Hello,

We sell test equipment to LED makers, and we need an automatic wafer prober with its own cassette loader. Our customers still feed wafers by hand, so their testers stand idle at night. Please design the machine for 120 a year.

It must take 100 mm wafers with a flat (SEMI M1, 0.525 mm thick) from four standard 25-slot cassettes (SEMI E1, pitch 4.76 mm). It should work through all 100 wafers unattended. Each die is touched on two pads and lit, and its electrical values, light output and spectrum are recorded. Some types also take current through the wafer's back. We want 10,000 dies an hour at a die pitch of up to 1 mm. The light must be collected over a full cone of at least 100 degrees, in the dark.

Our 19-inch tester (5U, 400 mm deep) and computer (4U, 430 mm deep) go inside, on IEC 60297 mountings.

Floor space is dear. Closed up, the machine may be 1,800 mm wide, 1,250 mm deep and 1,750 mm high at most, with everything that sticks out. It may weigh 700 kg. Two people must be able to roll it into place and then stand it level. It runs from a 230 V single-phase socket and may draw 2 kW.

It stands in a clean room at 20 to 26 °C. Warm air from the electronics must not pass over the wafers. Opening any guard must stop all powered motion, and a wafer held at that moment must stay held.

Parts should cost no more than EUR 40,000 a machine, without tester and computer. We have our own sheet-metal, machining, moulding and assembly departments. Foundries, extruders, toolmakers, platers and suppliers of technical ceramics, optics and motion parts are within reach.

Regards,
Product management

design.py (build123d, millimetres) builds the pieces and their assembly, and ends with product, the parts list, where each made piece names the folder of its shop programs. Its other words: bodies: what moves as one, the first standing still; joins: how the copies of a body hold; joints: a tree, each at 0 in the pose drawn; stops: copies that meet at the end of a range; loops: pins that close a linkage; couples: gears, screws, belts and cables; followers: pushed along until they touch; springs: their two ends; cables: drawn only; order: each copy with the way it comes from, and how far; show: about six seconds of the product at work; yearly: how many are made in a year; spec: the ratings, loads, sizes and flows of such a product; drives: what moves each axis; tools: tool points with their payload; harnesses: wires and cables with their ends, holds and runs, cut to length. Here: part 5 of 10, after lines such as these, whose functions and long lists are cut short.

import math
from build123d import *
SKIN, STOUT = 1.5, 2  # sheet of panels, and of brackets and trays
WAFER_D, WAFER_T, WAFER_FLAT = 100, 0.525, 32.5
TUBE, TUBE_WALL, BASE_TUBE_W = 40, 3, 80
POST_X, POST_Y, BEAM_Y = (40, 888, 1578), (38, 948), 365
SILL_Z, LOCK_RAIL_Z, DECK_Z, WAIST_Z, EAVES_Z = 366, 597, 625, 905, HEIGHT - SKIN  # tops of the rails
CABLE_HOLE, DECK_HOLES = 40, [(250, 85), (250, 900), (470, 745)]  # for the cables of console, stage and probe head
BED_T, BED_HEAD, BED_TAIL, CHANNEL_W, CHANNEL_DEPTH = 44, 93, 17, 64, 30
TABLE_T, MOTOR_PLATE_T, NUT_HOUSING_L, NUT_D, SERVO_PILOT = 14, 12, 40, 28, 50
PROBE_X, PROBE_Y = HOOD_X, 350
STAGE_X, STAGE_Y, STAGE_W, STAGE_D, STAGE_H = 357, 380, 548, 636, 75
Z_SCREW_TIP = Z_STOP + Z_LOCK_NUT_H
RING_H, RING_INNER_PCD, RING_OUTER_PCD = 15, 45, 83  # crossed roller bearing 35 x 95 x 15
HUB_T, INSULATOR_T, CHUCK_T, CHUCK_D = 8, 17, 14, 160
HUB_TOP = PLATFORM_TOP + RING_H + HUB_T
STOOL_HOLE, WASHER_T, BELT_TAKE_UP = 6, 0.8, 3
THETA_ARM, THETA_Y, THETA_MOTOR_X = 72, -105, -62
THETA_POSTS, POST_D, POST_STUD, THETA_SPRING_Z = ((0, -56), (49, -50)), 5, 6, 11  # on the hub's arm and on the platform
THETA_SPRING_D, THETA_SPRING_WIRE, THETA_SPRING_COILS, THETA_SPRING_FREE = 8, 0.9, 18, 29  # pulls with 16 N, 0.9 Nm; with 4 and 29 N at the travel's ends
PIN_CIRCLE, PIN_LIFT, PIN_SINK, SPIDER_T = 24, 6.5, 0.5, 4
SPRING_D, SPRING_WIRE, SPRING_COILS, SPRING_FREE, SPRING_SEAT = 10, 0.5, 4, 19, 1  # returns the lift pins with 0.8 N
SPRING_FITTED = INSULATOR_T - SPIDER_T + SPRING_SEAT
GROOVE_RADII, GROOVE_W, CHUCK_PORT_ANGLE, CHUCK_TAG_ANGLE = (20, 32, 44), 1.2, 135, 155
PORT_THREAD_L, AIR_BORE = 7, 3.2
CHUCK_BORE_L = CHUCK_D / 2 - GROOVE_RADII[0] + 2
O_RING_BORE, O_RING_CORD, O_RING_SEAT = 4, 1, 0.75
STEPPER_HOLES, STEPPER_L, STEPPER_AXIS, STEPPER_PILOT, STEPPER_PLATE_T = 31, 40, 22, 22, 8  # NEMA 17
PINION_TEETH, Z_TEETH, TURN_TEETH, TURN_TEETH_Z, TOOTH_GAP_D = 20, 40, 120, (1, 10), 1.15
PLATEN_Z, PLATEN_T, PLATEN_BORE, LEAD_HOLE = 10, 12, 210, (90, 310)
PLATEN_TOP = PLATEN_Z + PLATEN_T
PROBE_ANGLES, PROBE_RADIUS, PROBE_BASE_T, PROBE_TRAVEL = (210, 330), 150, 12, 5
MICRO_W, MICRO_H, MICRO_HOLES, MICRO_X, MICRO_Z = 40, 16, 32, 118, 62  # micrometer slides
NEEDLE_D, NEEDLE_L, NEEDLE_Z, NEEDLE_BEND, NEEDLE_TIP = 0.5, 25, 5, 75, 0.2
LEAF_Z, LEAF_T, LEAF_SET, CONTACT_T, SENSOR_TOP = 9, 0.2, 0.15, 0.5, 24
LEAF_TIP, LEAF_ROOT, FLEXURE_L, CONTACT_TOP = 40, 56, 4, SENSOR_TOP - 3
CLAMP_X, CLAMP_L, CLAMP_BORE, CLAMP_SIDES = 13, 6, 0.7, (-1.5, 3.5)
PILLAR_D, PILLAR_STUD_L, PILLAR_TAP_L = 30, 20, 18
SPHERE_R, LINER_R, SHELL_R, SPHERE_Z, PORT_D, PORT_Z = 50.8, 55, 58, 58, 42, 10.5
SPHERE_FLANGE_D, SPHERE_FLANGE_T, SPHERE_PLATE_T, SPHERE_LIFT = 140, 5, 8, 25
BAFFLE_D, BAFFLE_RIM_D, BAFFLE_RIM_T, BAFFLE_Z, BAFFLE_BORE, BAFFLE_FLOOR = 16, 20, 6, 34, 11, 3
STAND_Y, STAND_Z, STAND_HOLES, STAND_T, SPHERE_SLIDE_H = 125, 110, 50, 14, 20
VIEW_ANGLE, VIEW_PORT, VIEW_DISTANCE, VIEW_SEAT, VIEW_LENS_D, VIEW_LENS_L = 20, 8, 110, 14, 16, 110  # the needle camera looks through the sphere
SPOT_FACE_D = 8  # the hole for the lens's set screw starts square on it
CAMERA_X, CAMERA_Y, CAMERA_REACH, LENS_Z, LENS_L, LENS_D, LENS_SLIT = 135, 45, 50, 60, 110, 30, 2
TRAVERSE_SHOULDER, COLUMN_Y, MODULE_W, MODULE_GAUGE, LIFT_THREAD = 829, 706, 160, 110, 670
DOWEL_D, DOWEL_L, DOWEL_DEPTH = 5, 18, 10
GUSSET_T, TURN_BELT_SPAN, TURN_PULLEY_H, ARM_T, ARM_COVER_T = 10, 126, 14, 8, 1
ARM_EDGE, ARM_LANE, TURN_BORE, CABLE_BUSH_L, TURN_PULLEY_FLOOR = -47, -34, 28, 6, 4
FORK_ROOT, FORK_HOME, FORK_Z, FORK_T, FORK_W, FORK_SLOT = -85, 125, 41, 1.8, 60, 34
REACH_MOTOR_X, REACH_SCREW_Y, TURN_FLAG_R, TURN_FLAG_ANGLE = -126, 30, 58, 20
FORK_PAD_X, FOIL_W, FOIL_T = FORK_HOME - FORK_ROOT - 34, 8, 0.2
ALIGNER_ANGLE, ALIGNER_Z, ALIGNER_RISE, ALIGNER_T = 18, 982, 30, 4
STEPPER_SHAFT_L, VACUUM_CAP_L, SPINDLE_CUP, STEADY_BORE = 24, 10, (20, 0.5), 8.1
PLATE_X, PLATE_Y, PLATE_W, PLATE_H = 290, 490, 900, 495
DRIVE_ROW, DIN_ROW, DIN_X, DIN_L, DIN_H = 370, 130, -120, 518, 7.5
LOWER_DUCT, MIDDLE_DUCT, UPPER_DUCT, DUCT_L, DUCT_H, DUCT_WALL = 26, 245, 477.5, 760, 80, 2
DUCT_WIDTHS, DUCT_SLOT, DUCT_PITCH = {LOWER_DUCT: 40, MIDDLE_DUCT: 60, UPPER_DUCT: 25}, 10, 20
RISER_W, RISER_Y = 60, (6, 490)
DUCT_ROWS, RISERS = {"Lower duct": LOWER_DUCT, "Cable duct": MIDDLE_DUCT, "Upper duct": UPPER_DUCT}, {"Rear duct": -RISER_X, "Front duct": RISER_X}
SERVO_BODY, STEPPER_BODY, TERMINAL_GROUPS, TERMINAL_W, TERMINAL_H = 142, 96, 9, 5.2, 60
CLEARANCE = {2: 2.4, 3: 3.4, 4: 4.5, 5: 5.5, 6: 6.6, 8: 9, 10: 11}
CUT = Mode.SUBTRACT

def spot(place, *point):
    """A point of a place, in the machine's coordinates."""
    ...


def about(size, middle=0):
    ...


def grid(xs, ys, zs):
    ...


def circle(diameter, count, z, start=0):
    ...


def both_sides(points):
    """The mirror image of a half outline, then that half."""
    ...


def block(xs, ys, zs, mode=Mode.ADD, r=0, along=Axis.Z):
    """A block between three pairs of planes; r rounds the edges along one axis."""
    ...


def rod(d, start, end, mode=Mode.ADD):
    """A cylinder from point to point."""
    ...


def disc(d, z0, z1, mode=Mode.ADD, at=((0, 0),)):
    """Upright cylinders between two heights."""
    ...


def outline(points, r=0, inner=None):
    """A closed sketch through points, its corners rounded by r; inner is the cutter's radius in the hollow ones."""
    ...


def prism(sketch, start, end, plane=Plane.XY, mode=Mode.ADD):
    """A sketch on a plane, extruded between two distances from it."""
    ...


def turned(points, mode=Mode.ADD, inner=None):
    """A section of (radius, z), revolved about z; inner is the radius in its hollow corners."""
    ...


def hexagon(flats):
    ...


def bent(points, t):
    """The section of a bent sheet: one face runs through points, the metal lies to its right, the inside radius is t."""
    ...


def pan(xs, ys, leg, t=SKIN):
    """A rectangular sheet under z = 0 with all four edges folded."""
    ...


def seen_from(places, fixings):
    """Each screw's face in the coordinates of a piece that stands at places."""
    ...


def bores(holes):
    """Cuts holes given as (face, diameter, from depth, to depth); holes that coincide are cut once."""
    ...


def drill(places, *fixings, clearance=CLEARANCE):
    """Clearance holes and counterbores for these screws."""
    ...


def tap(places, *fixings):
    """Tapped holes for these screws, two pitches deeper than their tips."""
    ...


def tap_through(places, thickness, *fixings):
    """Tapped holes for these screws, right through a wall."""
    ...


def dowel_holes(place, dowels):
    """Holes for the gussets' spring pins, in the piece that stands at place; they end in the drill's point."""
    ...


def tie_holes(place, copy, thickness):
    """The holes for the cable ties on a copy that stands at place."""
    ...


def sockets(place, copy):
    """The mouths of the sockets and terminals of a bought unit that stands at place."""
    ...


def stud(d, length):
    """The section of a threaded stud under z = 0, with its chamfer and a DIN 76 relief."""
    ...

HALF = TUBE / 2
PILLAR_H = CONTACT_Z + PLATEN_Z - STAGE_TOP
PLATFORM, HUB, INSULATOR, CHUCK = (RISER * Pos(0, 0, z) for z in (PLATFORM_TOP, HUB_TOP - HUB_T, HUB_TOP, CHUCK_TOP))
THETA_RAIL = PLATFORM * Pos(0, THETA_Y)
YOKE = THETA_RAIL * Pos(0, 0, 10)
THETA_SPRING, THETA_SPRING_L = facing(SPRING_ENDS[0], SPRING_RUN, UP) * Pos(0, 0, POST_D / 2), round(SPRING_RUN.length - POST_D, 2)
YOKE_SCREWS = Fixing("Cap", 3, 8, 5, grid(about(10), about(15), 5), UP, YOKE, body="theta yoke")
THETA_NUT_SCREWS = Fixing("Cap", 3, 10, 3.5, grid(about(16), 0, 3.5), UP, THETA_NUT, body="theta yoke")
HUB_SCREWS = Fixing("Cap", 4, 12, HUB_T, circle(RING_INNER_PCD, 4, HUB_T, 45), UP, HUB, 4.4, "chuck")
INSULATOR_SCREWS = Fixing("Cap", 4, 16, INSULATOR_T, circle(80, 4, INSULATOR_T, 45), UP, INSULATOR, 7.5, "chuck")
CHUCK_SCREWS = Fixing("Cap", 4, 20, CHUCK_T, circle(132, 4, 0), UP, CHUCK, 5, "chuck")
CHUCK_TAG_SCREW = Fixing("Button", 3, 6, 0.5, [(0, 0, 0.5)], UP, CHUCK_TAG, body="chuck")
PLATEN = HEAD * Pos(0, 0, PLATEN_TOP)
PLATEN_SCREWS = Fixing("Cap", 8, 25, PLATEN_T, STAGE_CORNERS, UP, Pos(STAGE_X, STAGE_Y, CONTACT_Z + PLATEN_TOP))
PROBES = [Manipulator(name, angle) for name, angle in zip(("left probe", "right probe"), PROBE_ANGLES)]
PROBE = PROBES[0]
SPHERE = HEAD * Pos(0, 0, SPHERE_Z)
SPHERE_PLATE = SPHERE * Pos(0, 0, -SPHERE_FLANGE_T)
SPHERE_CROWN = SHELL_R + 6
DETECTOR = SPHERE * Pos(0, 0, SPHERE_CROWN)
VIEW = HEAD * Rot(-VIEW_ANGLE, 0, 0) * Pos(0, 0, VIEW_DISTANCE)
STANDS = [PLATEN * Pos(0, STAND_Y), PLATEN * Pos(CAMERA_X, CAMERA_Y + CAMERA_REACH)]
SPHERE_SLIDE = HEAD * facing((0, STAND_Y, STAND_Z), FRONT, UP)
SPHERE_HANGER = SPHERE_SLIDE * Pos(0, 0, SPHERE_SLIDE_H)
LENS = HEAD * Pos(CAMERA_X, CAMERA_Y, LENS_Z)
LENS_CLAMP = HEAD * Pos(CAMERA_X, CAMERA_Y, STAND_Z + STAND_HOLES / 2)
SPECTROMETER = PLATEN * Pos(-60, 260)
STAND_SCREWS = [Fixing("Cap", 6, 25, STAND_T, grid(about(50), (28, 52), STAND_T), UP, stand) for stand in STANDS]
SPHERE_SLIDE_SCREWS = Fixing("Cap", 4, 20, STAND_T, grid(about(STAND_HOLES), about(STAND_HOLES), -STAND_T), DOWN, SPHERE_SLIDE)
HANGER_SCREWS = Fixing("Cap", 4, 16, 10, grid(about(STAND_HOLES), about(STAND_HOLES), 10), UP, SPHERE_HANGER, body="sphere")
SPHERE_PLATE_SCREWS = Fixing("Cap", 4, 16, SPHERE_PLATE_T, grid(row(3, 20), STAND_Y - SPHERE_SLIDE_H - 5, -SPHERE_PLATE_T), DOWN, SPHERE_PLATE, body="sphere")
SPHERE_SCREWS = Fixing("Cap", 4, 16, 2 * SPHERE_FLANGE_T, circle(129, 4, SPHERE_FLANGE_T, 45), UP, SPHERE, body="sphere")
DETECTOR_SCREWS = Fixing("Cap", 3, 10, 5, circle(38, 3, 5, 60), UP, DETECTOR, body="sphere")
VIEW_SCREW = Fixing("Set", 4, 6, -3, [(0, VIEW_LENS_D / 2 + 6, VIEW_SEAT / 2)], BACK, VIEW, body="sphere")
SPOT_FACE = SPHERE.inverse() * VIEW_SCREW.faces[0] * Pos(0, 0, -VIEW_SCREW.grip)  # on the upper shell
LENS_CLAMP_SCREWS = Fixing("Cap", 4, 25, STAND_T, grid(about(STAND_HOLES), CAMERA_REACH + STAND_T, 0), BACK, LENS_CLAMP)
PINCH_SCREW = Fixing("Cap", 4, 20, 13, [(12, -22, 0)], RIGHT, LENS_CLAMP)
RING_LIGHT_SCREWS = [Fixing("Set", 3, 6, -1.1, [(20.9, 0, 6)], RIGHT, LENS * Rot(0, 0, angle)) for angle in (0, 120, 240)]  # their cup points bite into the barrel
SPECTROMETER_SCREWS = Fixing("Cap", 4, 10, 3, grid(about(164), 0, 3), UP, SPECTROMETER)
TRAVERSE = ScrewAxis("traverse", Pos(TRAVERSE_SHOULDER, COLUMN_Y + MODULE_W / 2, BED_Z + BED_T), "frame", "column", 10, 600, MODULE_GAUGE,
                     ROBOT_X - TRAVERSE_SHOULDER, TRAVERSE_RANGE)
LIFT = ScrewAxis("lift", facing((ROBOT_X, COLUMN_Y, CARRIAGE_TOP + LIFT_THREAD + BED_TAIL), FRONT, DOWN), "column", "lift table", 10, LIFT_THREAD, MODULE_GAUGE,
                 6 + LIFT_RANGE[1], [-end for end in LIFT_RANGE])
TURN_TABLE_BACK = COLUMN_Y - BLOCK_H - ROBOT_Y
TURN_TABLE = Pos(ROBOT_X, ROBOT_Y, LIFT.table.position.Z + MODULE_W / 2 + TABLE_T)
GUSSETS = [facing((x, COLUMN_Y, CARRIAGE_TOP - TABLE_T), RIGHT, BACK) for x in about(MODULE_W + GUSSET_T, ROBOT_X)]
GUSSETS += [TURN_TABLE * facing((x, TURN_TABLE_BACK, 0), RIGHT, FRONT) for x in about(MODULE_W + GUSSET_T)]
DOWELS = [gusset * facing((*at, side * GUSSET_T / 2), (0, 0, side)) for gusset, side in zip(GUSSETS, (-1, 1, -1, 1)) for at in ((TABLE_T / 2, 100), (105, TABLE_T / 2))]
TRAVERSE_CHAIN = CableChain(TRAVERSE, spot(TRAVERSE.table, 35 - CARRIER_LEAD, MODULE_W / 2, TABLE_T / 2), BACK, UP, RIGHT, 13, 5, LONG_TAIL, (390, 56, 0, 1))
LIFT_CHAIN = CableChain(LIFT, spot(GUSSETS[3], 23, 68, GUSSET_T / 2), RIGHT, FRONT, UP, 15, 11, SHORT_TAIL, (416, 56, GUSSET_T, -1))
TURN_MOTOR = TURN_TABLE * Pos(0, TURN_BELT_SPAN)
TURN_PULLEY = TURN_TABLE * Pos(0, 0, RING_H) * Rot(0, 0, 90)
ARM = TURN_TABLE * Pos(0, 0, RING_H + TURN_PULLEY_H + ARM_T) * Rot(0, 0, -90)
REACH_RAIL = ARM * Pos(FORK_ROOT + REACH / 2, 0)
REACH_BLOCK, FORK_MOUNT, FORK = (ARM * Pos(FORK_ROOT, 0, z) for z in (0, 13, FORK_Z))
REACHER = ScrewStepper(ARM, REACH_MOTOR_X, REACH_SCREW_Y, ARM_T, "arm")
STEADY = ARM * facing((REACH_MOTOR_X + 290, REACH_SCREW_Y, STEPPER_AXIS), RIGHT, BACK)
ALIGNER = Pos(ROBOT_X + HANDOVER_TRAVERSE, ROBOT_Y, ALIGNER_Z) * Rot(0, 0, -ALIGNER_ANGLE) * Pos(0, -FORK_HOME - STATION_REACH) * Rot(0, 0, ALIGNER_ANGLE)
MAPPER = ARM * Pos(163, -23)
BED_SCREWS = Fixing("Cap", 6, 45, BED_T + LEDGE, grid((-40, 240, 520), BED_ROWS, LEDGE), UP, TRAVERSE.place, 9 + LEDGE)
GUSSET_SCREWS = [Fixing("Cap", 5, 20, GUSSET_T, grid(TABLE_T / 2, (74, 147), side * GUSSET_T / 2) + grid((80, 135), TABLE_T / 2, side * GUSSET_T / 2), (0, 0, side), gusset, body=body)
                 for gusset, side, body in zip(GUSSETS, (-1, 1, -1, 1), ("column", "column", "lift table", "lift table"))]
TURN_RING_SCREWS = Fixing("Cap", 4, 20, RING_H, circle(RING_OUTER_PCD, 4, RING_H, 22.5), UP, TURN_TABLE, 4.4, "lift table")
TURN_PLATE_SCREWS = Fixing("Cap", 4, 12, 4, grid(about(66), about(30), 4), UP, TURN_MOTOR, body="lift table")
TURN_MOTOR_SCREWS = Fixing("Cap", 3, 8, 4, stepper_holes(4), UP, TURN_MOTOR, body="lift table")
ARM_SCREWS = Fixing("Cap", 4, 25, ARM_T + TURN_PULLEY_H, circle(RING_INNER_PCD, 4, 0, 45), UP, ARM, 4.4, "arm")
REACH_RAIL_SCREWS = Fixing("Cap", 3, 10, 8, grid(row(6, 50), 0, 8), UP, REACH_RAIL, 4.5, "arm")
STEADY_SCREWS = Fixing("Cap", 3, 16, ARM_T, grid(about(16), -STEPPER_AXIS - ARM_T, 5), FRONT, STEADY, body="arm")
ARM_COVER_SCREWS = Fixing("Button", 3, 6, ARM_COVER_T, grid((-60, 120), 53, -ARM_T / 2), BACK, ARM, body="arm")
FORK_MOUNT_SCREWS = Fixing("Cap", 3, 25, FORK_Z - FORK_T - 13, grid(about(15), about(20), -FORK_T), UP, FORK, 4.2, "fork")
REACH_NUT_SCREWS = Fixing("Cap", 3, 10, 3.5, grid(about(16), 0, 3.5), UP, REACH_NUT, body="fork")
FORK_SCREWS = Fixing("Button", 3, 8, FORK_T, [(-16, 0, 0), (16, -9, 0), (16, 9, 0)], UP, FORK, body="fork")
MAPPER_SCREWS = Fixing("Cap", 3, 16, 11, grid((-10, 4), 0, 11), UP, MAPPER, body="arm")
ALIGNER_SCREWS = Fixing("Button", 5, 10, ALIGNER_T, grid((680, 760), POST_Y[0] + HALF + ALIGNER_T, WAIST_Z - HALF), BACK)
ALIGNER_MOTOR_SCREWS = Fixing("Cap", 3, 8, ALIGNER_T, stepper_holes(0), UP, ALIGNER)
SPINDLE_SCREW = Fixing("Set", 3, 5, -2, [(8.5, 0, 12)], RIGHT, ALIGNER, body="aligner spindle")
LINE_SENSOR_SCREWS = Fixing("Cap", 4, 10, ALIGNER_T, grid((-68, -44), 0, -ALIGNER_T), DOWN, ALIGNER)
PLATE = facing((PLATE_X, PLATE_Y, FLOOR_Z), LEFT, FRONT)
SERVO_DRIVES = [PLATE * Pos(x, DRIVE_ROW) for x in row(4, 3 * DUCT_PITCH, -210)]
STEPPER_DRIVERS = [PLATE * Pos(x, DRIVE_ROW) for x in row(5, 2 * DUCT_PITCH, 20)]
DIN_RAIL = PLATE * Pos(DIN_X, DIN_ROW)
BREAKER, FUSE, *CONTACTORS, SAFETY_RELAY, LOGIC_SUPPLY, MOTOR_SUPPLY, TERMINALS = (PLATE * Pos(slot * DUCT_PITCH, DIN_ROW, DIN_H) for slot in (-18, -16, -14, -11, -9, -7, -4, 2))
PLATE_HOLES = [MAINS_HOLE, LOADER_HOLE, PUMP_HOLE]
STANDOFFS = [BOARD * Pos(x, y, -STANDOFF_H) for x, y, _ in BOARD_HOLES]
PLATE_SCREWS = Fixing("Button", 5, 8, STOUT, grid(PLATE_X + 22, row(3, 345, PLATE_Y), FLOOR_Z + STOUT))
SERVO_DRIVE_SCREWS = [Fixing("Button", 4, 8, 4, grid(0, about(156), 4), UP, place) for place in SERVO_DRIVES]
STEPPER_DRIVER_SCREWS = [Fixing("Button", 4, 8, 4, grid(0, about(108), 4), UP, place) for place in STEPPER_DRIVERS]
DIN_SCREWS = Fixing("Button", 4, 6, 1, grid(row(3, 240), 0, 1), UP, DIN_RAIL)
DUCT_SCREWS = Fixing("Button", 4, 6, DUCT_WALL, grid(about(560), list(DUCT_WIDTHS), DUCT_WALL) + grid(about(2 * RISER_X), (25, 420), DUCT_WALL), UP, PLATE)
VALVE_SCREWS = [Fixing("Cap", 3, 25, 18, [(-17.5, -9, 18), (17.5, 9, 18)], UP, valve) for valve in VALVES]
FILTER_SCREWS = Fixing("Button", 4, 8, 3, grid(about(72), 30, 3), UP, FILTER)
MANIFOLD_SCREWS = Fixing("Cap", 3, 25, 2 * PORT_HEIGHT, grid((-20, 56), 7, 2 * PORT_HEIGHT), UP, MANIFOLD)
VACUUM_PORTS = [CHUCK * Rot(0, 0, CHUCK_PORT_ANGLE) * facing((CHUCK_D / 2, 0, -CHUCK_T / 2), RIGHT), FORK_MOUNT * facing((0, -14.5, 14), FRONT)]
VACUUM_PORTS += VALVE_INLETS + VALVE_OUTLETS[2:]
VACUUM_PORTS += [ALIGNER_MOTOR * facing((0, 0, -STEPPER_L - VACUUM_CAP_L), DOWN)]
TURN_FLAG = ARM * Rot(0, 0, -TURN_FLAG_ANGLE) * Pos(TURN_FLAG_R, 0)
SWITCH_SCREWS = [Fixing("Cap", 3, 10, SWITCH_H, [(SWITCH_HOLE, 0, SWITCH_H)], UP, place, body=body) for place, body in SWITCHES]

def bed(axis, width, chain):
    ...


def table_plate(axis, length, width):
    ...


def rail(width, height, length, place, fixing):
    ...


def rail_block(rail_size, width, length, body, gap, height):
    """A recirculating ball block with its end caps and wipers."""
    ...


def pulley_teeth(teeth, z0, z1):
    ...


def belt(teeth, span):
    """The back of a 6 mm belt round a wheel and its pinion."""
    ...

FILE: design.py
def make_theta_block():
    with BuildPart() as piece:
        rail_block((9, 6.5), 20, 28.9, 18.9, 2, 10)
        tap(THETA_RAIL, YOKE_SCREWS)
    return piece.part


def make_theta_yoke():
    """Its fork pushes the pin on the hub's arm."""
    with BuildPart() as piece:
        pin = -THETA_ARM - THETA_Y
        prism(outline([(-10, -13), (18, -13), (18, 13), (9, 13), (9, pin + 7), (-10, pin + 7)], inner=3), 0, 5)
        block((10, 18), about(26), (0, 25))
        block(about(6.04), (pin - 7, pin + 12), (0, 5), CUT, 3)
        rod(10.3, (10, 0, STEPPER_AXIS - 10), (18, 0, STEPPER_AXIS - 10), CUT)
        drill(YOKE, YOKE_SCREWS)
        tap_through(YOKE, 8, THETA_NUT_SCREWS)
    return piece.part


def make_theta_hub():
    with BuildPart() as piece:
        with BuildSketch() as plan:
            Circle(46)
            add(outline([(-18, -30), (-8, -THETA_ARM - 8), (8, -THETA_ARM - 8), (18, -30)], 5))
            fillet([corner for corner in plan.vertices() if -46 < corner.Y < -30], 9)
        prism(plan.sketch, 1, HUB_T)
        turned([(0, -12), (16.99, -12), (17.49, -11.5), (17.49, 0), (31, 0), (31, 1), (0, 1)])
        disc(8, -12, HUB_T, CUT)
        disc(4, 0, HUB_T, CUT, [(0, -THETA_ARM)])
        disc(3, 0, HUB_T, CUT, THETA_POSTS[:1])
        drill(HUB, HUB_SCREWS)
        tap_through(HUB, HUB_T, INSULATOR_SCREWS)
    return piece.part


def spring_pin(d, length):
    """ISO 8752, as fitted; free, it is 0.4 to 0.6 over its hole."""
    r, wall = d / 2, d / 5
    turned([(r - wall, -length), (r - wall / 2, -length), (r, 1 - length), (r, -1), (r - wall / 2, 0), (r - wall, 0)])
    block(about(0.12 * d), (-r, 0), (-length, 0), CUT)


def make_theta_pin():
    with BuildPart() as piece:
        turned([(0, -7), (2.5, -7), (3, -6), (3, 0), (2, 0), (2, 6), (0, 6)])
        prism(hexagon(2.5), -7, -4, mode=CUT)
    return piece.part


def spring_post(eye):
    """A post with an M3 stud; the spring's hook lies in its cross hole."""
    disc(POST_D, 0, eye + 2)
    disc(3, -POST_STUD, 0)
    rod(1.5, (0, -POST_D, eye), (0, POST_D, eye), CUT)


def make_hub_post():
    with BuildPart() as piece:
        spring_post(RING_H + 1 - THETA_SPRING_Z)
    return piece.part


def make_platform_post():
    with BuildPart() as piece:
        spring_post(THETA_SPRING_Z)
    return piece.part


def make_theta_spring():
    """Keeps the pin on one flank of the yoke, and the nut on one flank of its screw."""
    with BuildPart() as piece:
        disc(THETA_SPRING_D, 0, THETA_SPRING_L)
        disc(THETA_SPRING_D - 2 * THETA_SPRING_WIRE, 0, THETA_SPRING_L, CUT)
    return piece.part


def make_chuck_insulator():
    """Keeps the chuck, which is the dies' back contact, off earth."""
    with BuildPart() as piece:
        turned([(17, 0), (46, 0), (46, 5), (72, 5), (72, INSULATOR_T), (17, INSULATOR_T)])
        drill(INSULATOR, INSULATOR_SCREWS)
        tap(INSULATOR, CHUCK_SCREWS)
    return piece.part


def make_chuck():
    """Lapped and gold plated, for SEMI M1 wafers of 100 to 150 mm; one cross bore with an M5 port feeds its vacuum grooves."""
    with BuildPart() as piece:
        disc(CHUCK_D, -CHUCK_T, 0)
        chamfer(piece.edges().filter_by(GeomType.CIRCLE), 0.5)
        port = CHUCK.inverse() * VACUUM_PORTS[0]
        bores([(port, AIR_BORE, 0, CHUCK_BORE_L), (port, 5, 0, PORT_THREAD_L)])
        disc(1, -CHUCK_T / 2, 0, CUT, [circle(2 * r, 1, 0, CHUCK_PORT_ANGLE)[0] for r in GROOVE_RADII])
        for inner, outer in (about(GROOVE_W, r) for r in GROOVE_RADII):
            turned([(inner, -0.5), (outer, -0.5), (outer, 0), (inner, 0)], CUT)
        disc(3.3, -CHUCK_T, 0, CUT, circle(PIN_CIRCLE, 3, 0))
        disc(SPRING_D + 0.5, -CHUCK_T, SPRING_SEAT - CHUCK_T, CUT)
        drill(CHUCK, CHUCK_SCREWS)
        tap(CHUCK, CHUCK_TAG_SCREW)
    return piece.part


def make_chuck_tag():
    with BuildPart() as piece:
        disc(7, 0, 0.5)
        block((0, 13), about(4), (0, 0.5), r=1)
        disc(3.2, 0, 0.5, CUT)
        disc(2, 0, 0.5, CUT, [(10.5, 0)])
    return piece.part


def make_pin_spider():
    """Its stem lands on the Z screw's tip, so that the pins stay behind when the chuck goes right down. It insulates the spring from the hub."""
    with BuildPart() as piece:
        foot, boss = Z_SCREW_TIP - PIN_LIFT - HUB_TOP, SPRING_D / 2 - SPRING_WIRE - 0.25
        turned([(0, foot), (2, foot), (3.96, foot + 2), (3.96, 0), (16, 0), (16, SPIDER_T), (boss, SPIDER_T), (boss, SPIDER_T + 3), (0, SPIDER_T + 3)])
        disc(3, 0, SPIDER_T, CUT, circle(PIN_CIRCLE, 3, 0))
    return piece.part


def make_spider_spring():
    with BuildPart() as piece:
        disc(SPRING_D, 0, SPRING_FITTED)
        disc(SPRING_D - 2 * SPRING_WIRE, 0, SPRING_FITTED, CUT)
    return piece.part


def make_lift_pin():
    """Set in the spider with epoxy, on a flat that levels the three."""
    with BuildPart() as piece:
        tip = INSULATOR_T + CHUCK_T - PIN_SINK
        turned([(0, 0), (1.45, 0), (1.45, tip - 1), (1, tip), (0, tip)])
    return piece.part


# ---------------------------------------------------------------- probe head
def dovetail(width, z, play=0):
    return outline([(-0.2 * width - play, z), (0.2 * width + play, z), (0.25 * width + play, z + 3 + play), (-0.25 * width - play, z + 3 + play)])

def slide_base(width, height, reach):
    """The fixed half of a micrometer slide along x, with its micrometer head."""
    half, edge = height / 2, width / 2
    block(about(width), about(width), (0, half))
    prism(dovetail(width, half), *about(width), Plane.YZ)
    block((edge - 8, edge), (edge, edge + 9), (1, half - 1))
    rod(9, (edge - 8, edge + 9, half), (edge + reach, edge + 9, half))
    rod(13, (edge + reach, edge + 9, half), (edge + reach + 24, edge + 9, half))


def slide_table(width, height):
    block(about(width), about(width), (height / 2 + 0.03, height))
    prism(dovetail(width, height / 2, 0.04), *about(width), Plane.YZ, CUT)


def half_shell(inner, outer, side):
    Sphere(outer)
    block(about(200), about(200), (0, -side * 100), CUT)
    if outer == SHELL_R:
        disc(SPHERE_FLANGE_D, 0, side * SPHERE_FLANGE_T)
    Sphere(inner, mode=CUT)


def make_pillar():
    with BuildPart() as piece:
        r = PILLAR_D / 2
        turned([*stud(10, PILLAR_STUD_L), (r - 0.5, 0), (r, 0.5), (r, PILLAR_H - 0.5), (r - 0.5, PILLAR_H), (0, PILLAR_H)])
        disc(8, PILLAR_H - PILLAR_TAP_L, PILLAR_H, CUT)
        for side in (-1, 1):
            block((side * 13.5, side * r), about(PILLAR_D), (30, 50), CUT)
    return piece.part


def make_probe_plate():
    """Open to the front, where a wafer can be laid on the chuck by hand. The head's leads go down through the hole at its back."""
    with BuildPart() as piece:
        with BuildSketch() as plan:
            with Locations((STAGE_X - PROBE_X, STAGE_Y - PROBE_Y)):
                RectangleRounded(STAGE_W, STAGE_D, 20)
            Circle(PLATEN_BORE / 2, mode=CUT)
            Rectangle(CHUCK_D, STAGE_D, align=(Align.CENTER, Align.MAX), mode=CUT)
            fillet([corner for corner in plan.vertices() if math.isclose(abs(corner.X), CHUCK_D / 2)], 10)
        prism(plan.sketch, -PLATEN_T, 0)
        disc(40, -PLATEN_T, 0, CUT, [(CAMERA_X, CAMERA_Y), LEAD_HOLE])
        tie_holes(PLATEN, "Probe plate-1", PLATEN_T)
        drill(PLATEN, PLATEN_SCREWS)
        tap_through(PLATEN, PLATEN_T, *[probe.base_screws for probe in PROBES], *STAND_SCREWS, SPECTROMETER_SCREWS)
    return piece.part


def make_probe_base():
    with BuildPart() as piece:
        block(about(60), about(82), (0, PROBE_BASE_T), r=6)
        drill(PROBE.base, PROBE.base_screws, PROBE.stage_screws)
    return piece.part


def make_cross_slide_base():
    with BuildPart() as piece:
        slide_base(MICRO_W, MICRO_H, 18)
        tap(PROBE.stage, PROBE.stage_screws)
    return piece.part


def make_cross_slide_middle():
    with BuildPart() as piece:
        slide_table(MICRO_W, MICRO_H)
        with BuildPart(mode=Mode.PRIVATE) as upper:
            slide_base(MICRO_W, MICRO_H, 18)
        add(Pos(0, 0, MICRO_H) * Rot(0, 0, -90) * upper.part)
    return piece.part


def make_cross_slide_top():
    with BuildPart() as piece:
        slide_table(MICRO_W, MICRO_H)
        tap(PROBE.cross, PROBE.bracket_screws)
    return piece.part


def make_probe_bracket():
    with BuildPart() as piece:
        x, _, z = spot(PROBE.bracket.inverse() * PROBE.slide)
        (low, high), end = about(MICRO_W + 4, z), MICRO_W / 2 + 2
        section = [(x, low), (x + 6, low), (x + 6, 0), (end, 0), (end, 6), (x + 6, 6), (x + 6, high), (x, high)]
        prism(outline(section), *about(MICRO_W + 4), Plane.XZ)
        drill(PROBE.bracket, PROBE.bracket_screws, PROBE.slide_screws)
    return piece.part


def make_height_slide_base():
    with BuildPart() as piece:
        slide_base(MICRO_W, MICRO_H, 18)
        tap(PROBE.slide, PROBE.slide_screws)
    return piece.part


def make_height_slide_table():
    with BuildPart() as piece:
        slide_table(MICRO_W, MICRO_H)
        tap(PROBE.slide, PROBE.arm_screws)
    return piece.part


def make_probe_arm():
    with BuildPart() as piece:
        back, top = MICRO_X - MICRO_H, MICRO_Z + MICRO_W / 2 + 2
        section = [(70, SENSOR_TOP), (back - 5, SENSOR_TOP), (back, SENSOR_TOP + 7), (back, top), (back - 6, top), (back - 6, SENSOR_TOP + 6), (70, SENSOR_TOP + 6)]
        prism(outline(section, 1, 5.5), *about(12), Plane.XZ)
        drill(PROBE.place, PROBE.arm_screws, PROBE.sensor_screws)
    return piece.part


def make_sensor_block():
    """The edge sensor's body; it insulates the needle."""
    with BuildPart() as piece:
        block((LEAF_ROOT, 90), about(12), (LEAF_Z + LEAF_T, SENSOR_TOP), r=2)
        tap(PROBE.place, PROBE.sensor_screws, PROBE.leaf_screws, PROBE.contact_screws)
    return piece.part


def make_sensor_leaf():
    """Bends between the block and the needle clamp; the needle lifts it off the contact with 0.05 N, within 0.03 mm. The measuring lead is soldered to its tag."""
    with BuildPart() as piece:
        prism(outline([(LEAF_TIP, -4), (68, -4), (68, -12), (72, -12), (72, 4), (LEAF_TIP, 4)], 1), LEAF_Z, LEAF_Z + LEAF_T)
        disc(1.5, LEAF_Z, LEAF_Z + LEAF_T, CUT, [(70, -10)])
        drill(PROBE.place, PROBE.leaf_screws)
    return piece.part


def make_sensor_contact():
    """Its foot holds the leaf up by LEAF_SET, which is set in the play of its screws; it ends 3 under the earthed arm. The sensing lead is soldered in its eye."""
    with BuildPart() as piece:
        foot = LEAF_Z + LEAF_SET
        prism(bent([(-3, foot), (6, foot), (6, CONTACT_TOP)], CONTACT_T), 41, 75, Plane.YZ)
        side = [(41, 0), (45, 0), (45, 12), (75, 12), (75, CONTACT_TOP), (54, CONTACT_TOP), (41, 13.5)]
        prism(outline(side, 1), *about(20), Plane.XZ, Mode.INTERSECT)
        rod(1.5, (52, 0, 16), (52, 10, 16), CUT)
        drill(PROBE.place, PROBE.contact_screws)
    return piece.part


def make_needle_clamp():
    """A stiff lever, soldered on the leaf. Its set screw presses a shank of 0.5 to 0.66 against the side of the bore."""
    with BuildPart() as piece:
        (front, back), aside = about(CLAMP_L, CLAMP_X), (CLAMP_BORE - NEEDLE_D) / 2
        chin, seat, step, tail = NEEDLE_Z - 2, LEAF_Z + LEAF_T, LEAF_TIP - 2, LEAF_ROOT - FLEXURE_L
        section = [(front, chin), (back, chin), (back, seat - 2), (step, seat - 2), (step, seat), (tail, seat), (tail, seat + 2), (step - 1, seat + 2),
                   (step - 4, seat), (CLAMP_X, seat), (front, seat - 2)]
        prism(outline(section, inner=1.6), -CLAMP_SIDES[1], -CLAMP_SIDES[0], Plane.XZ)
        rod(CLAMP_BORE, (front, aside, NEEDLE_Z), (back, aside, NEEDLE_Z), CUT)
        rod(2, *grid(CLAMP_X, CLAMP_SIDES, NEEDLE_Z), CUT)
    return piece.part


def make_needle():
    with BuildPart() as piece:
        tip = Vector(NEEDLE_TIP, 0, WAFER_T + 0.005)
        knee = Vector(NEEDLE_TIP + (NEEDLE_Z - WAFER_T) / math.tan(math.radians(NEEDLE_BEND)), 0, NEEDLE_Z)
        rod(NEEDLE_D, knee - Vector(0.4, 0, 0), (NEEDLE_L, 0, NEEDLE_Z))
        add(Solid.make_cone(0.012, 0.4 * NEEDLE_D, (knee - tip).length, Plane(origin=tip, z_dir=knee - tip)))
    return piece.part


def make_optics_stand():
    with BuildPart() as piece:
        top = STAND_Z + 35 - PLATEN_TOP
        prism(outline([(0, 0), (64, 0), (64, STAND_T), (STAND_T, STAND_T), (STAND_T, top), (0, top)], 2, 8.5), *about(70), Plane.YZ)
        drill(STANDS[0], STAND_SCREWS[0], SPHERE_SLIDE_SCREWS)
    return piece.part


def make_sphere_slide_base():
    with BuildPart() as piece:
        slide_base(60, SPHERE_SLIDE_H, 40)
        tap(SPHERE_SLIDE, SPHERE_SLIDE_SCREWS)
    return piece.part


def make_sphere_slide_table():
    with BuildPart() as piece:
        slide_table(60, SPHERE_SLIDE_H)
        tap(SPHERE_SLIDE, HANGER_SCREWS)
    return piece.part


def make_sphere_hanger():
    with BuildPart() as piece:
        block((SPHERE_Z - SPHERE_FLANGE_T - STAND_Z, 32), about(64), (0, 10), r=2)
        drill(SPHERE_HANGER, HANGER_SCREWS)
        tap(SPHERE_HANGER, SPHERE_PLATE_SCREWS)
    return piece.part


def make_sphere_plate():
    with BuildPart() as piece:
        back = STAND_Y - SPHERE_SLIDE_H
        with BuildSketch() as plan:
            Circle(SPHERE_FLANGE_D / 2)
            Rectangle(64, back, align=(Align.CENTER, Align.MIN))
            fillet([corner for corner in plan.vertices() if 1 < corner.Y < back - 1], 25)
            fillet(plan.vertices().group_by(Axis.Y)[-1], 2)
        prism(plan.sketch, -SPHERE_PLATE_T, 0)
        disc(2 * SHELL_R + 0.2, -SPHERE_PLATE_T, 0, CUT)
        drill(SPHERE_PLATE, SPHERE_PLATE_SCREWS)
        tap_through(SPHERE_PLATE, SPHERE_PLATE_T, SPHERE_SCREWS)
    return piece.part


def make_lower_sphere_shell():
    """Half of the 4 inch integrating sphere; its port looks down on the die."""
    with BuildPart() as piece:
        half_shell(LINER_R, SHELL_R, -1)
        block(about(200), about(200), (-100, PORT_Z - SPHERE_Z), CUT)
        disc(PORT_D + 16, -100, 0, CUT)
        drill(SPHERE, SPHERE_SCREWS)
    return piece.part


def view_bore(d, start):
    """A bore on the needle camera's axis, from start before the lens outward."""
    view = SPHERE.inverse() * VIEW
    rod(d, spot(view, 0, 0, -start), spot(view, 0, 0, 2 * VIEW_SEAT), CUT)


def make_upper_sphere_shell():
    """Carries the detector on its crown, and the needle camera's lens on its sloping shoulder."""
    with BuildPart() as piece:
        _, r, z = spot(SPHERE.inverse() * VIEW, 0, 0, VIEW_SEAT)
        fall = math.tan(math.radians(VIEW_ANGLE))
        turned([(0, 0), (SHELL_R, 0), (SHELL_R, z - (SHELL_R - r) * fall), (r - (SPHERE_CROWN - z) / fall, SPHERE_CROWN), (0, SPHERE_CROWN)])
        disc(SPHERE_FLANGE_D, 0, SPHERE_FLANGE_T)
        Sphere(LINER_R, mode=CUT)
        disc(BAFFLE_D, 0, SPHERE_CROWN, CUT)
        disc(BAFFLE_RIM_D, SPHERE_CROWN - BAFFLE_RIM_T, SPHERE_CROWN, CUT)
        view_bore(VIEW_LENS_D, 20)
        drill(SPHERE, SPHERE_SCREWS)
        tap(SPHERE, DETECTOR_SCREWS, VIEW_SCREW)
        with Locations(SPOT_FACE):
            disc(SPOT_FACE_D, 0, SPOT_FACE_D, CUT)
    return piece.part


def make_lower_sphere_liner():
    with BuildPart() as piece:
        half_shell(SPHERE_R, LINER_R - 0.05, -1)
        block(about(200), about(200), (-100, PORT_Z - SPHERE_Z), CUT)
        disc(PORT_D, -100, 0, CUT)
    return piece.part


def make_upper_sphere_liner():
    with BuildPart() as piece:
        half_shell(SPHERE_R, LINER_R - 0.05, 1)
        disc(BAFFLE_D, 0, 100, CUT)
        view_bore(VIEW_PORT, 20)
    return piece.part


def make_sphere_baffle():
    """Its floor shades the detector from the die, so that only light from the wall comes in, through the windows."""
    with BuildPart() as piece:
        r, rim, seat = BAFFLE_D / 2 - 0.1, BAFFLE_RIM_D / 2 + 0.04, SPHERE_CROWN - BAFFLE_RIM_T
        turned([(0, BAFFLE_Z), (r - 0.5, BAFFLE_Z), (r, BAFFLE_Z + 0.5), (r, seat), (rim, seat), (rim, SPHERE_CROWN), (0, SPHERE_CROWN)])
        disc(BAFFLE_BORE, BAFFLE_Z + BAFFLE_FLOOR, SPHERE_CROWN, CUT)
        with PolarLocations(0, 2, angular_range=180):
            rod(6, (-BAFFLE_D, 0, BAFFLE_Z + 9), (BAFFLE_D, 0, BAFFLE_Z + 9), CUT)
    return piece.part


def make_detector():
    with BuildPart() as piece:
        turned([(0, 0), (23, 0), (23, 5), (14, 5), (14, 35), (3.2, 35), (3.2, 45), (0, 45)])
        rod(6.4, (0, 0, 24), (22, 0, 24))
        drill(DETECTOR, DETECTOR_SCREWS)
    return piece.part


def make_spectrometer():
    with BuildPart() as piece:
        block(about(178), about(100), (0, 3), r=4)
        block(about(150), about(100), (3, 48), r=4)
        rod(6.4, (-40, -50, 25), (-40, -60, 25))
        sockets(SPECTROMETER, "Spectrometer-1")
        drill(SPECTROMETER, SPECTROMETER_SCREWS)
    return piece.part


def lens_collar():
    """The lens clamp before it is slit."""
    side = [(12, -29), (12, -16), (20, -9), (20, 20), (32, 32), (32, CAMERA_REACH)]
    prism(outline(both_sides(side), 3, 5.5), *about(16))
    disc(LENS_D, -8, 8, CUT)
    drill(LENS_CLAMP, PINCH_SCREW)
    tap_through(LENS_CLAMP, 11, PINCH_SCREW)
    tap(LENS_CLAMP, LENS_CLAMP_SCREWS)


def make_lens_clamp():
    with BuildPart() as piece:
        lens_collar()
        block(about(LENS_SLIT), (-30, 0), about(16), CUT)
    return piece.part


def make_lens():
    with BuildPart() as piece:
        turned([(0, 3), (11, 3), (11, 0), (15, 0), (15, LENS_L), (12.7, LENS_L), (12.7, LENS_L + 4), (0, LENS_L + 4)])
    return piece.part


def make_needle_lens():
    """Shows both tips on their pads; it is slid in its seat to focus."""
    with BuildPart() as piece:
        r, neck, top = VIEW_LENS_D / 2 - 0.01, VIEW_LENS_L - 14, VIEW_LENS_L
        turned([(0, 2), (6, 2), (6, 0), (r, 0), (r, neck), (15, neck + 4), (15, top), (12.7, top), (12.7, top + 4), (0, top + 4)])
    return piece.part


def make_camera():
    with BuildPart() as piece:
        block(about(29), about(29), (0, 42), r=2)
        disc(25.4, 0, 6, CUT)
        sockets(LENS * Pos(0, 0, LENS_L), "Camera-1")
    return piece.part


def make_ring_light():
    with BuildPart() as piece:
        turned([(15, 0), (22, 0), (22, 12), (15, 12)])
        tap(LENS, *RING_LIGHT_SCREWS)
    return piece.part


# ---------------------------------------------------------------- loader
def make_traverse_bed():
    with BuildPart() as piece:
        bed(TRAVERSE, MODULE_W, TRAVERSE_CHAIN)
        drill(TRAVERSE.place, BED_SCREWS)
    return piece.part


def make_carriage_plate():
    with BuildPart() as piece:
        table_plate(TRAVERSE, MODULE_W, MODULE_W)
        tap(TRAVERSE.table, *GUSSET_SCREWS[:2], TRAVERSE_CHAIN.carrier_screws)
        dowel_holes(TRAVERSE.table, DOWELS)
    return piece.part


def make_lift_column():
    with BuildPart() as piece:
        bed(LIFT, MODULE_W, LIFT_CHAIN)
        tap(LIFT.place, *GUSSET_SCREWS[:2])
        dowel_holes(LIFT.place, DOWELS)
    return piece.part


def make_lift_plate():
    with BuildPart() as piece:
        table_plate(LIFT, MODULE_W, MODULE_W)
        tap(LIFT.table, *GUSSET_SCREWS[2:])
        dowel_holes(LIFT.table, DOWELS)
    return piece.part


def make_gusset():
    """Its window lets cables through."""
    with BuildPart() as piece:
        prism(outline([(0, 0), (MODULE_W, 0), (MODULE_W, 20), (BED_T, MODULE_W), (0, MODULE_W)], 3), *about(GUSSET_T))
        disc(32, *about(GUSSET_T), CUT, [(82, 55)])
        drill(GUSSETS[0], GUSSET_SCREWS[0])
        dowel_holes(GUSSETS[0], DOWELS[:2])
        tap_through(GUSSETS[3], GUSSET_T, LIFT_CHAIN.carrier_screws)
    return piece.part


def make_dowel():
    with BuildPart() as piece:
        spring_pin(DOWEL_D, DOWEL_L)
    return piece.part


def make_turn_table():
    with BuildPart() as piece:
        half = MODULE_W / 2
        prism(outline([(-35, -55), (35, -55), (half, 20), (half, TURN_TABLE_BACK), (-half, TURN_TABLE_BACK), (-half, 20)], 3), -TABLE_T, 0)
        disc(68, -1, 0, CUT)
        disc(35, -TABLE_T, 0, CUT)
        block(about(46), about(48, TURN_BELT_SPAN), (-TABLE_T, 0), CUT, 6.5)
        tie_holes(TURN_TABLE, "Turn table-1", TABLE_T)
        tap_through(TURN_TABLE, TABLE_T, TURN_RING_SCREWS, TURN_PLATE_SCREWS)
        tap(TURN_TABLE, *GUSSET_SCREWS[2:], SWITCH_SCREWS[10])
        dowel_holes(TURN_TABLE, DOWELS)
    return piece.part


def make_turn_motor_plate():
    """Takes a NEMA 17 face; its slots tighten the belt."""
    with BuildPart() as piece:
        block(about(78), about(44), (0, 4), r=4)
        disc(STEPPER_PILOT, 0, 4, CUT)
        with BuildSketch(), Locations(*[Pos(*spot(face)[:2]) for _, face in seen_from(TURN_MOTOR, [TURN_PLATE_SCREWS])]):
            SlotCenterToCenter(BELT_TAKE_UP, CLEARANCE[4], rotation=90)
        extrude(amount=4, mode=CUT)
        drill(TURN_MOTOR, TURN_MOTOR_SCREWS)
    return piece.part


def make_turn_pulley():
    """The arm's cables and hose pass down its bore."""
    with BuildPart() as piece:
        pulley_teeth(TURN_TEETH, *TURN_TEETH_Z)
        turned([(0, -RING_H), (16.99, -RING_H), (17.49, 0.5 - RING_H), (17.49, 0), (31, 0), (31, TURN_PULLEY_H), (0, TURN_PULLEY_H)])
        disc(TURN_BORE, -RING_H, TURN_PULLEY_H, CUT)
        disc(TURN_BORE + 8, TURN_PULLEY_FLOOR, TURN_PULLEY_H, CUT)
        drill(TURN_PULLEY, ARM_SCREWS)
    return piece.part


def make_turn_belt():
    with BuildPart() as piece:
        belt(TURN_TEETH, TURN_BELT_SPAN)
    return piece.part


def make_arm_plate():
    with BuildPart() as piece:
        block((REACH_MOTOR_X - 4, 180), (ARM_EDGE, REACH_SCREW_Y + STEPPER_AXIS), (-ARM_T, 0), r=6)
        block(about(20), (ARM_LANE - 1, -3), (-ARM_T, 0), CUT, 4.5)  # the wires' way down through the bearing
        drill(ARM, ARM_SCREWS, REACHER.plate_screws, STEADY_SCREWS)
        disc(6, -ARM_T, 0, CUT, [spot(ARM.inverse() * TURN_FLAG)])
        tie_holes(ARM, "Arm plate-1", ARM_T)
        tap_through(ARM, ARM_T, REACH_RAIL_SCREWS, MAPPER_SCREWS, SWITCH_SCREWS[11])
        tap(ARM, ARM_COVER_SCREWS)
    return piece.part


def make_mapping_sensor():
    """Sees which slots hold a wafer while the arm rises past a cassette."""
    with BuildPart() as piece:
        block(about(30), about(12), (0, 11), r=1.5)
        rod(7, (15, 0, 5.5), (16, 0, 5.5))
        drill(MAPPER, MAPPER_SCREWS)
    return piece.part


def make_turn_flag():
    with BuildPart() as piece:
        spring_pin(6, 30)
    return piece.part


def make_reach_rail():
    with BuildPart() as piece:
        rail(12, 8, 270, REACH_RAIL, REACH_RAIL_SCREWS)
    return piece.part


def make_reach_block():
    with BuildPart() as piece:
        rail_block((12, 8), 27, 34.7, 21.7, 3, 13)
        tap(REACH_BLOCK, FORK_MOUNT_SCREWS)
    return piece.part


def make_screw_steady():
    with BuildPart() as piece:
        block(about(24), (-STEPPER_AXIS, 10), (0, 10), r=1)
        disc(STEADY_BORE, 0, 10, CUT)
        tap(STEADY, STEADY_SCREWS)
    return piece.part


def make_arm_cover():
    """Keeps the lead screw's grease from the wafer."""
    with BuildPart() as piece:
        side = REACH_SCREW_Y + STEPPER_AXIS + 1
        prism(bent([(16, 36), (side, 36), (side, -ARM_T - 2)], ARM_COVER_T), -110, 175, Plane.YZ)
        drill(ARM, ARM_COVER_SCREWS)
    return piece.part


def make_fork_mount():
    with BuildPart() as piece:
        axis, top, ear = STEPPER_AXIS - 13, FORK_Z - FORK_T - 13, REACH_SCREW_Y + 13
        prism(outline([(-22, -14.5), (22, -14.5), (22, 14.5), (10, 14.5), (10, ear), (0, ear), (0, 14.5), (-22, 14.5)], 2, 4.2), 0, top)
        block(about(44), (14.5, ear), (axis + 11, top), CUT)
        rod(10.3, (0, REACH_SCREW_Y, axis), (10, REACH_SCREW_Y, axis), CUT)
        disc(AIR_BORE, 12, top, CUT)
        disc(O_RING_BORE + 2 * O_RING_CORD, top - O_RING_SEAT, top, CUT)
        bores([(FORK_MOUNT.inverse() * VACUUM_PORTS[1], d, 0, depth) for d, depth in ((5, PORT_THREAD_L), (2.5, 14.5))])
        drill(FORK_MOUNT, FORK_MOUNT_SCREWS)
        tap(FORK_MOUNT, FORK_SCREWS)
        tap_through(FORK_MOUNT, 10, REACH_NUT_SCREWS)
    return piece.part


def make_o_ring():
    with BuildPart() as piece:
        Torus((O_RING_BORE + O_RING_CORD) / 2, O_RING_CORD / 2)
    return piece.part


def make_fork():
    """Thin enough for the cassette's 4.76 pitch; its slot passes the lift pins and the aligner's spindle."""
    with BuildPart() as piece:
        centre = FORK_HOME - FORK_ROOT
        half = [(-22, 14), (centre - 100, 14), (centre - 60, FORK_W / 2), (centre + 30, FORK_W / 2)]
        prism(outline([(x, -y) for x, y in half] + half[::-1], 4), -FORK_T, 0)
        block((centre - 22, centre + 60), about(FORK_SLOT), (-FORK_T, 0), CUT, 16)
        block((-5.1, FORK_PAD_X + 5.1), about(FOIL_W + 0.2), (-FORK_T, FOIL_T - FORK_T), CUT, 3)
        block((-2, FORK_PAD_X + 2), about(3), (-FORK_T, -FORK_T / 2), CUT, 1.4)
        block(about(10, FORK_PAD_X), about(40), (-0.2, 0), CUT, 4)
        disc(2, -FORK_T, 0, CUT, [(FORK_PAD_X, 0)])
        drill(FORK, FORK_SCREWS)
    return piece.part


def make_fork_foil():
    """Closes the vacuum channel in the fork's underside."""
    with BuildPart() as piece:
        block((-5, FORK_PAD_X + 5), about(FOIL_W), (-FORK_T, FOIL_T - FORK_T), r=3)
        disc(3, -FORK_T, 0, CUT)
    return piece.part


def make_aligner_bracket():
    with BuildPart() as piece:
        rail_face, foot = POST_Y[0] + HALF - ALIGNER.position.Y, WAIST_Z - TUBE + 5 - ALIGNER_Z
        prism(bent([(rail_face, foot), (rail_face, 0), (30, 0)], ALIGNER_T), -80, 40, Plane.YZ)
        disc(22.2, -ALIGNER_T, 0, CUT)  # NEMA 17
        drill(ALIGNER, ALIGNER_SCREWS, ALIGNER_MOTOR_SCREWS, LINE_SENSOR_SCREWS)
    return piece.part


def make_aligner_spindle():
    """Vacuum comes up the motor's shaft, past an O-ring on its end, into the shallow cup under the wafer."""
    with BuildPart() as piece:
        seat = STEPPER_SHAFT_L - ALIGNER_T
        turned([(0, 5), (9, 5), (9, ALIGNER_RISE - 7), (13, ALIGNER_RISE - 3), (13, ALIGNER_RISE), (0, ALIGNER_RISE)])
        disc(8, 5, seat, CUT)
        disc(O_RING_BORE + 2 * O_RING_CORD, seat, seat + O_RING_SEAT, CUT)
        disc(AIR_BORE, seat, ALIGNER_RISE, CUT)
        disc(SPINDLE_CUP[0], ALIGNER_RISE - SPINDLE_CUP[1], ALIGNER_RISE, CUT)
        tap(ALIGNER, SPINDLE_SCREW)
    return piece.part


def make_line_sensor():
    """Reads the wafer's edge and flat as the spindle turns."""
    with BuildPart() as piece:
        block((-76, -38), about(16), (0, 58), r=2)
        block((-62, -38), about(16), (18, 44), CUT)
        tap(ALIGNER, LINE_SENSOR_SCREWS)
    return piece.part


# ---------------------------------------------------------------- electrics and vacuum
def book_case(width, height, body, depth):
    """A drive that stands on its narrow side, with its sockets above and below and its display in front."""
    block(about(width), about(height), (0, 4))
    block(about(width), about(body), (4, depth), r=2)
    block(about(width - 10), about(14, body / 2 - 15), (depth - 1, depth), CUT)
    disc(5, depth, depth + 1, at=grid(about(10), about(10, body / 2 - 36), 0))


def duct_plan(name):
    """A duct's place on the plate, its length along that place's x, and its width."""
    if name in RISERS:
        return Pos(RISERS[name], 0) * Rot(0, 0, 90), RISER_Y, RISER_W
    return Pos(0, DUCT_ROWS[name]), about(DUCT_L), DUCT_WIDTHS[DUCT_ROWS[name]]


def duct(name):
    """A slotted wiring duct; the fingers of an upright one are broken out where the others meet it."""
    place, run, width = duct_plan(name)
    with Locations(place):
        block(run, about(width), (0, DUCT_H))
        block(run, about(width - 2 * DUCT_WALL), (DUCT_WALL, DUCT_H), CUT)
        with Locations(*[(x, 0) for x in range(-DUCT_L, DUCT_L, DUCT_PITCH) if run[0] + DUCT_SLOT < x < run[1] - DUCT_SLOT]):
            block(about(DUCT_SLOT), about(width), (2 * DUCT_WALL, DUCT_H), CUT)
        for y in about(width):
            block(run, about(1.2, y), (DUCT_H - 4, DUCT_H - 2), CUT)  # the lid's catch
    if name in RISERS:
        for y, wide in DUCT_WIDTHS.items():
            block(about(DUCT_L + 2 * DUCT_WALL), about(wide, y), (DUCT_WALL, DUCT_H), CUT)
        disc(CABLE_HOLE + 8, 0, DUCT_WALL, CUT, PLATE_HOLES)
    drill(PLATE, DUCT_SCREWS)


def duct_lid(name):
    place, run, width = duct_plan(name)
    run = run[0] + 2, run[1] - 2
    with Locations(place):
        block(run, about(width + 2), (DUCT_H - 3.5, DUCT_H + 1.5))
        block(run, about(width), (DUCT_H - 2, DUCT_H), CUT)
        block(run, about(width - 1), (DUCT_H - 4, DUCT_H), CUT)
    if name in RISERS:
        for y, wide in DUCT_WIDTHS.items():
            block(about(2 * PLATE_W), about(wide + 1, y), (0, DUCT_H), CUT)


def din_case(width, height, depth):
    """A device that clips on a 35 mm rail, IEC 60715."""
    block(about(width), about(height), (0, 0.7 * depth))
    block(about(width), about(45), (-3, depth))
    block(about(width), about(35), (-1, 0), CUT)
    block(about(width), about(33.6), (-3, 0), CUT)


def make_electrics_plate():
    with BuildPart() as piece:
        pan(about(PLATE_W), (0, PLATE_H), 34, STOUT)
        drill(PLATE, PLATE_SCREWS)
        tap(PLATE, *SERVO_DRIVE_SCREWS, *STEPPER_DRIVER_SCREWS, DIN_SCREWS, DUCT_SCREWS, *VALVE_SCREWS, FILTER_SCREWS, MANIFOLD_SCREWS)
        disc(CABLE_HOLE, -STOUT, 0, CUT, PLATE_HOLES)
        disc(3, -STOUT, 0, CUT, [spot(PLATE.inverse() * standoff) for standoff in STANDOFFS])
    return piece.part


def make_servo_drive():
    with BuildPart() as piece:
        book_case(40, 168, SERVO_BODY, 160)
        sockets(SERVO_DRIVES[0], "Servo drive-1")
        drill(SERVO_DRIVES[0], SERVO_DRIVE_SCREWS[0])
    return piece.part


def make_stepper_driver():
    with BuildPart() as piece:
        book_case(26, 118, STEPPER_BODY, 70)
        sockets(STEPPER_DRIVERS[0], "Stepper driver-1")
        drill(STEPPER_DRIVERS[0], STEPPER_DRIVER_SCREWS[0])
    return piece.part

def make_din_rail():
    with BuildPart() as piece:
        block(about(DIN_L), about(27), (0, 7.5))
        block(about(DIN_L), about(35), (6.5, 7.5))
        block(about(DIN_L), about(25), (1, 7.5), CUT)
        drill(DIN_RAIL, DIN_SCREWS)
    return piece.part


def make_breaker():
    with BuildPart() as piece:
        din_case(35.6, 85, 68)
        block(about(30), about(8), (68, 78))
        sockets(BREAKER, "Breaker-1")
    return piece.part


def make_branch_fuse():
    with BuildPart() as piece:
        din_case(17.8, 80, 60)
        block(about(12), (14, 20), (60, 64))
        sockets(FUSE, "Branch fuse-1")
    return piece.part


def make_contactor():
    with BuildPart() as piece:
        din_case(45, 58, 73)
        sockets(CONTACTORS[0], "Contactor-1")
    return piece.part


def make_safety_relay():
    with BuildPart() as piece:
        din_case(22.5, 100, 115)
        sockets(SAFETY_RELAY, "Safety relay-1")
    return piece.part


def make_power_supply():
    with BuildPart() as piece:
        din_case(40, 125, 113)
        sockets(LOGIC_SUPPLY, "Power supply-1")
    return piece.part


def make_terminal_strip():
    """Groups of line, return and earth terminal between partitions; each takes two wires from above and two from below."""
    with BuildPart() as piece:
        din_case(TERMINAL_GROUPS * DUCT_PITCH, TERMINAL_H, 50)
        with GridLocations(DUCT_PITCH, 1, TERMINAL_GROUPS - 1, 1):
            block(about(2), about(TERMINAL_H), (30, 54))
        sockets(TERMINALS, "Terminal strip-1")
    return piece.part


def make_lower_duct():
    with BuildPart() as piece:
        duct("Lower duct")
    return piece.part
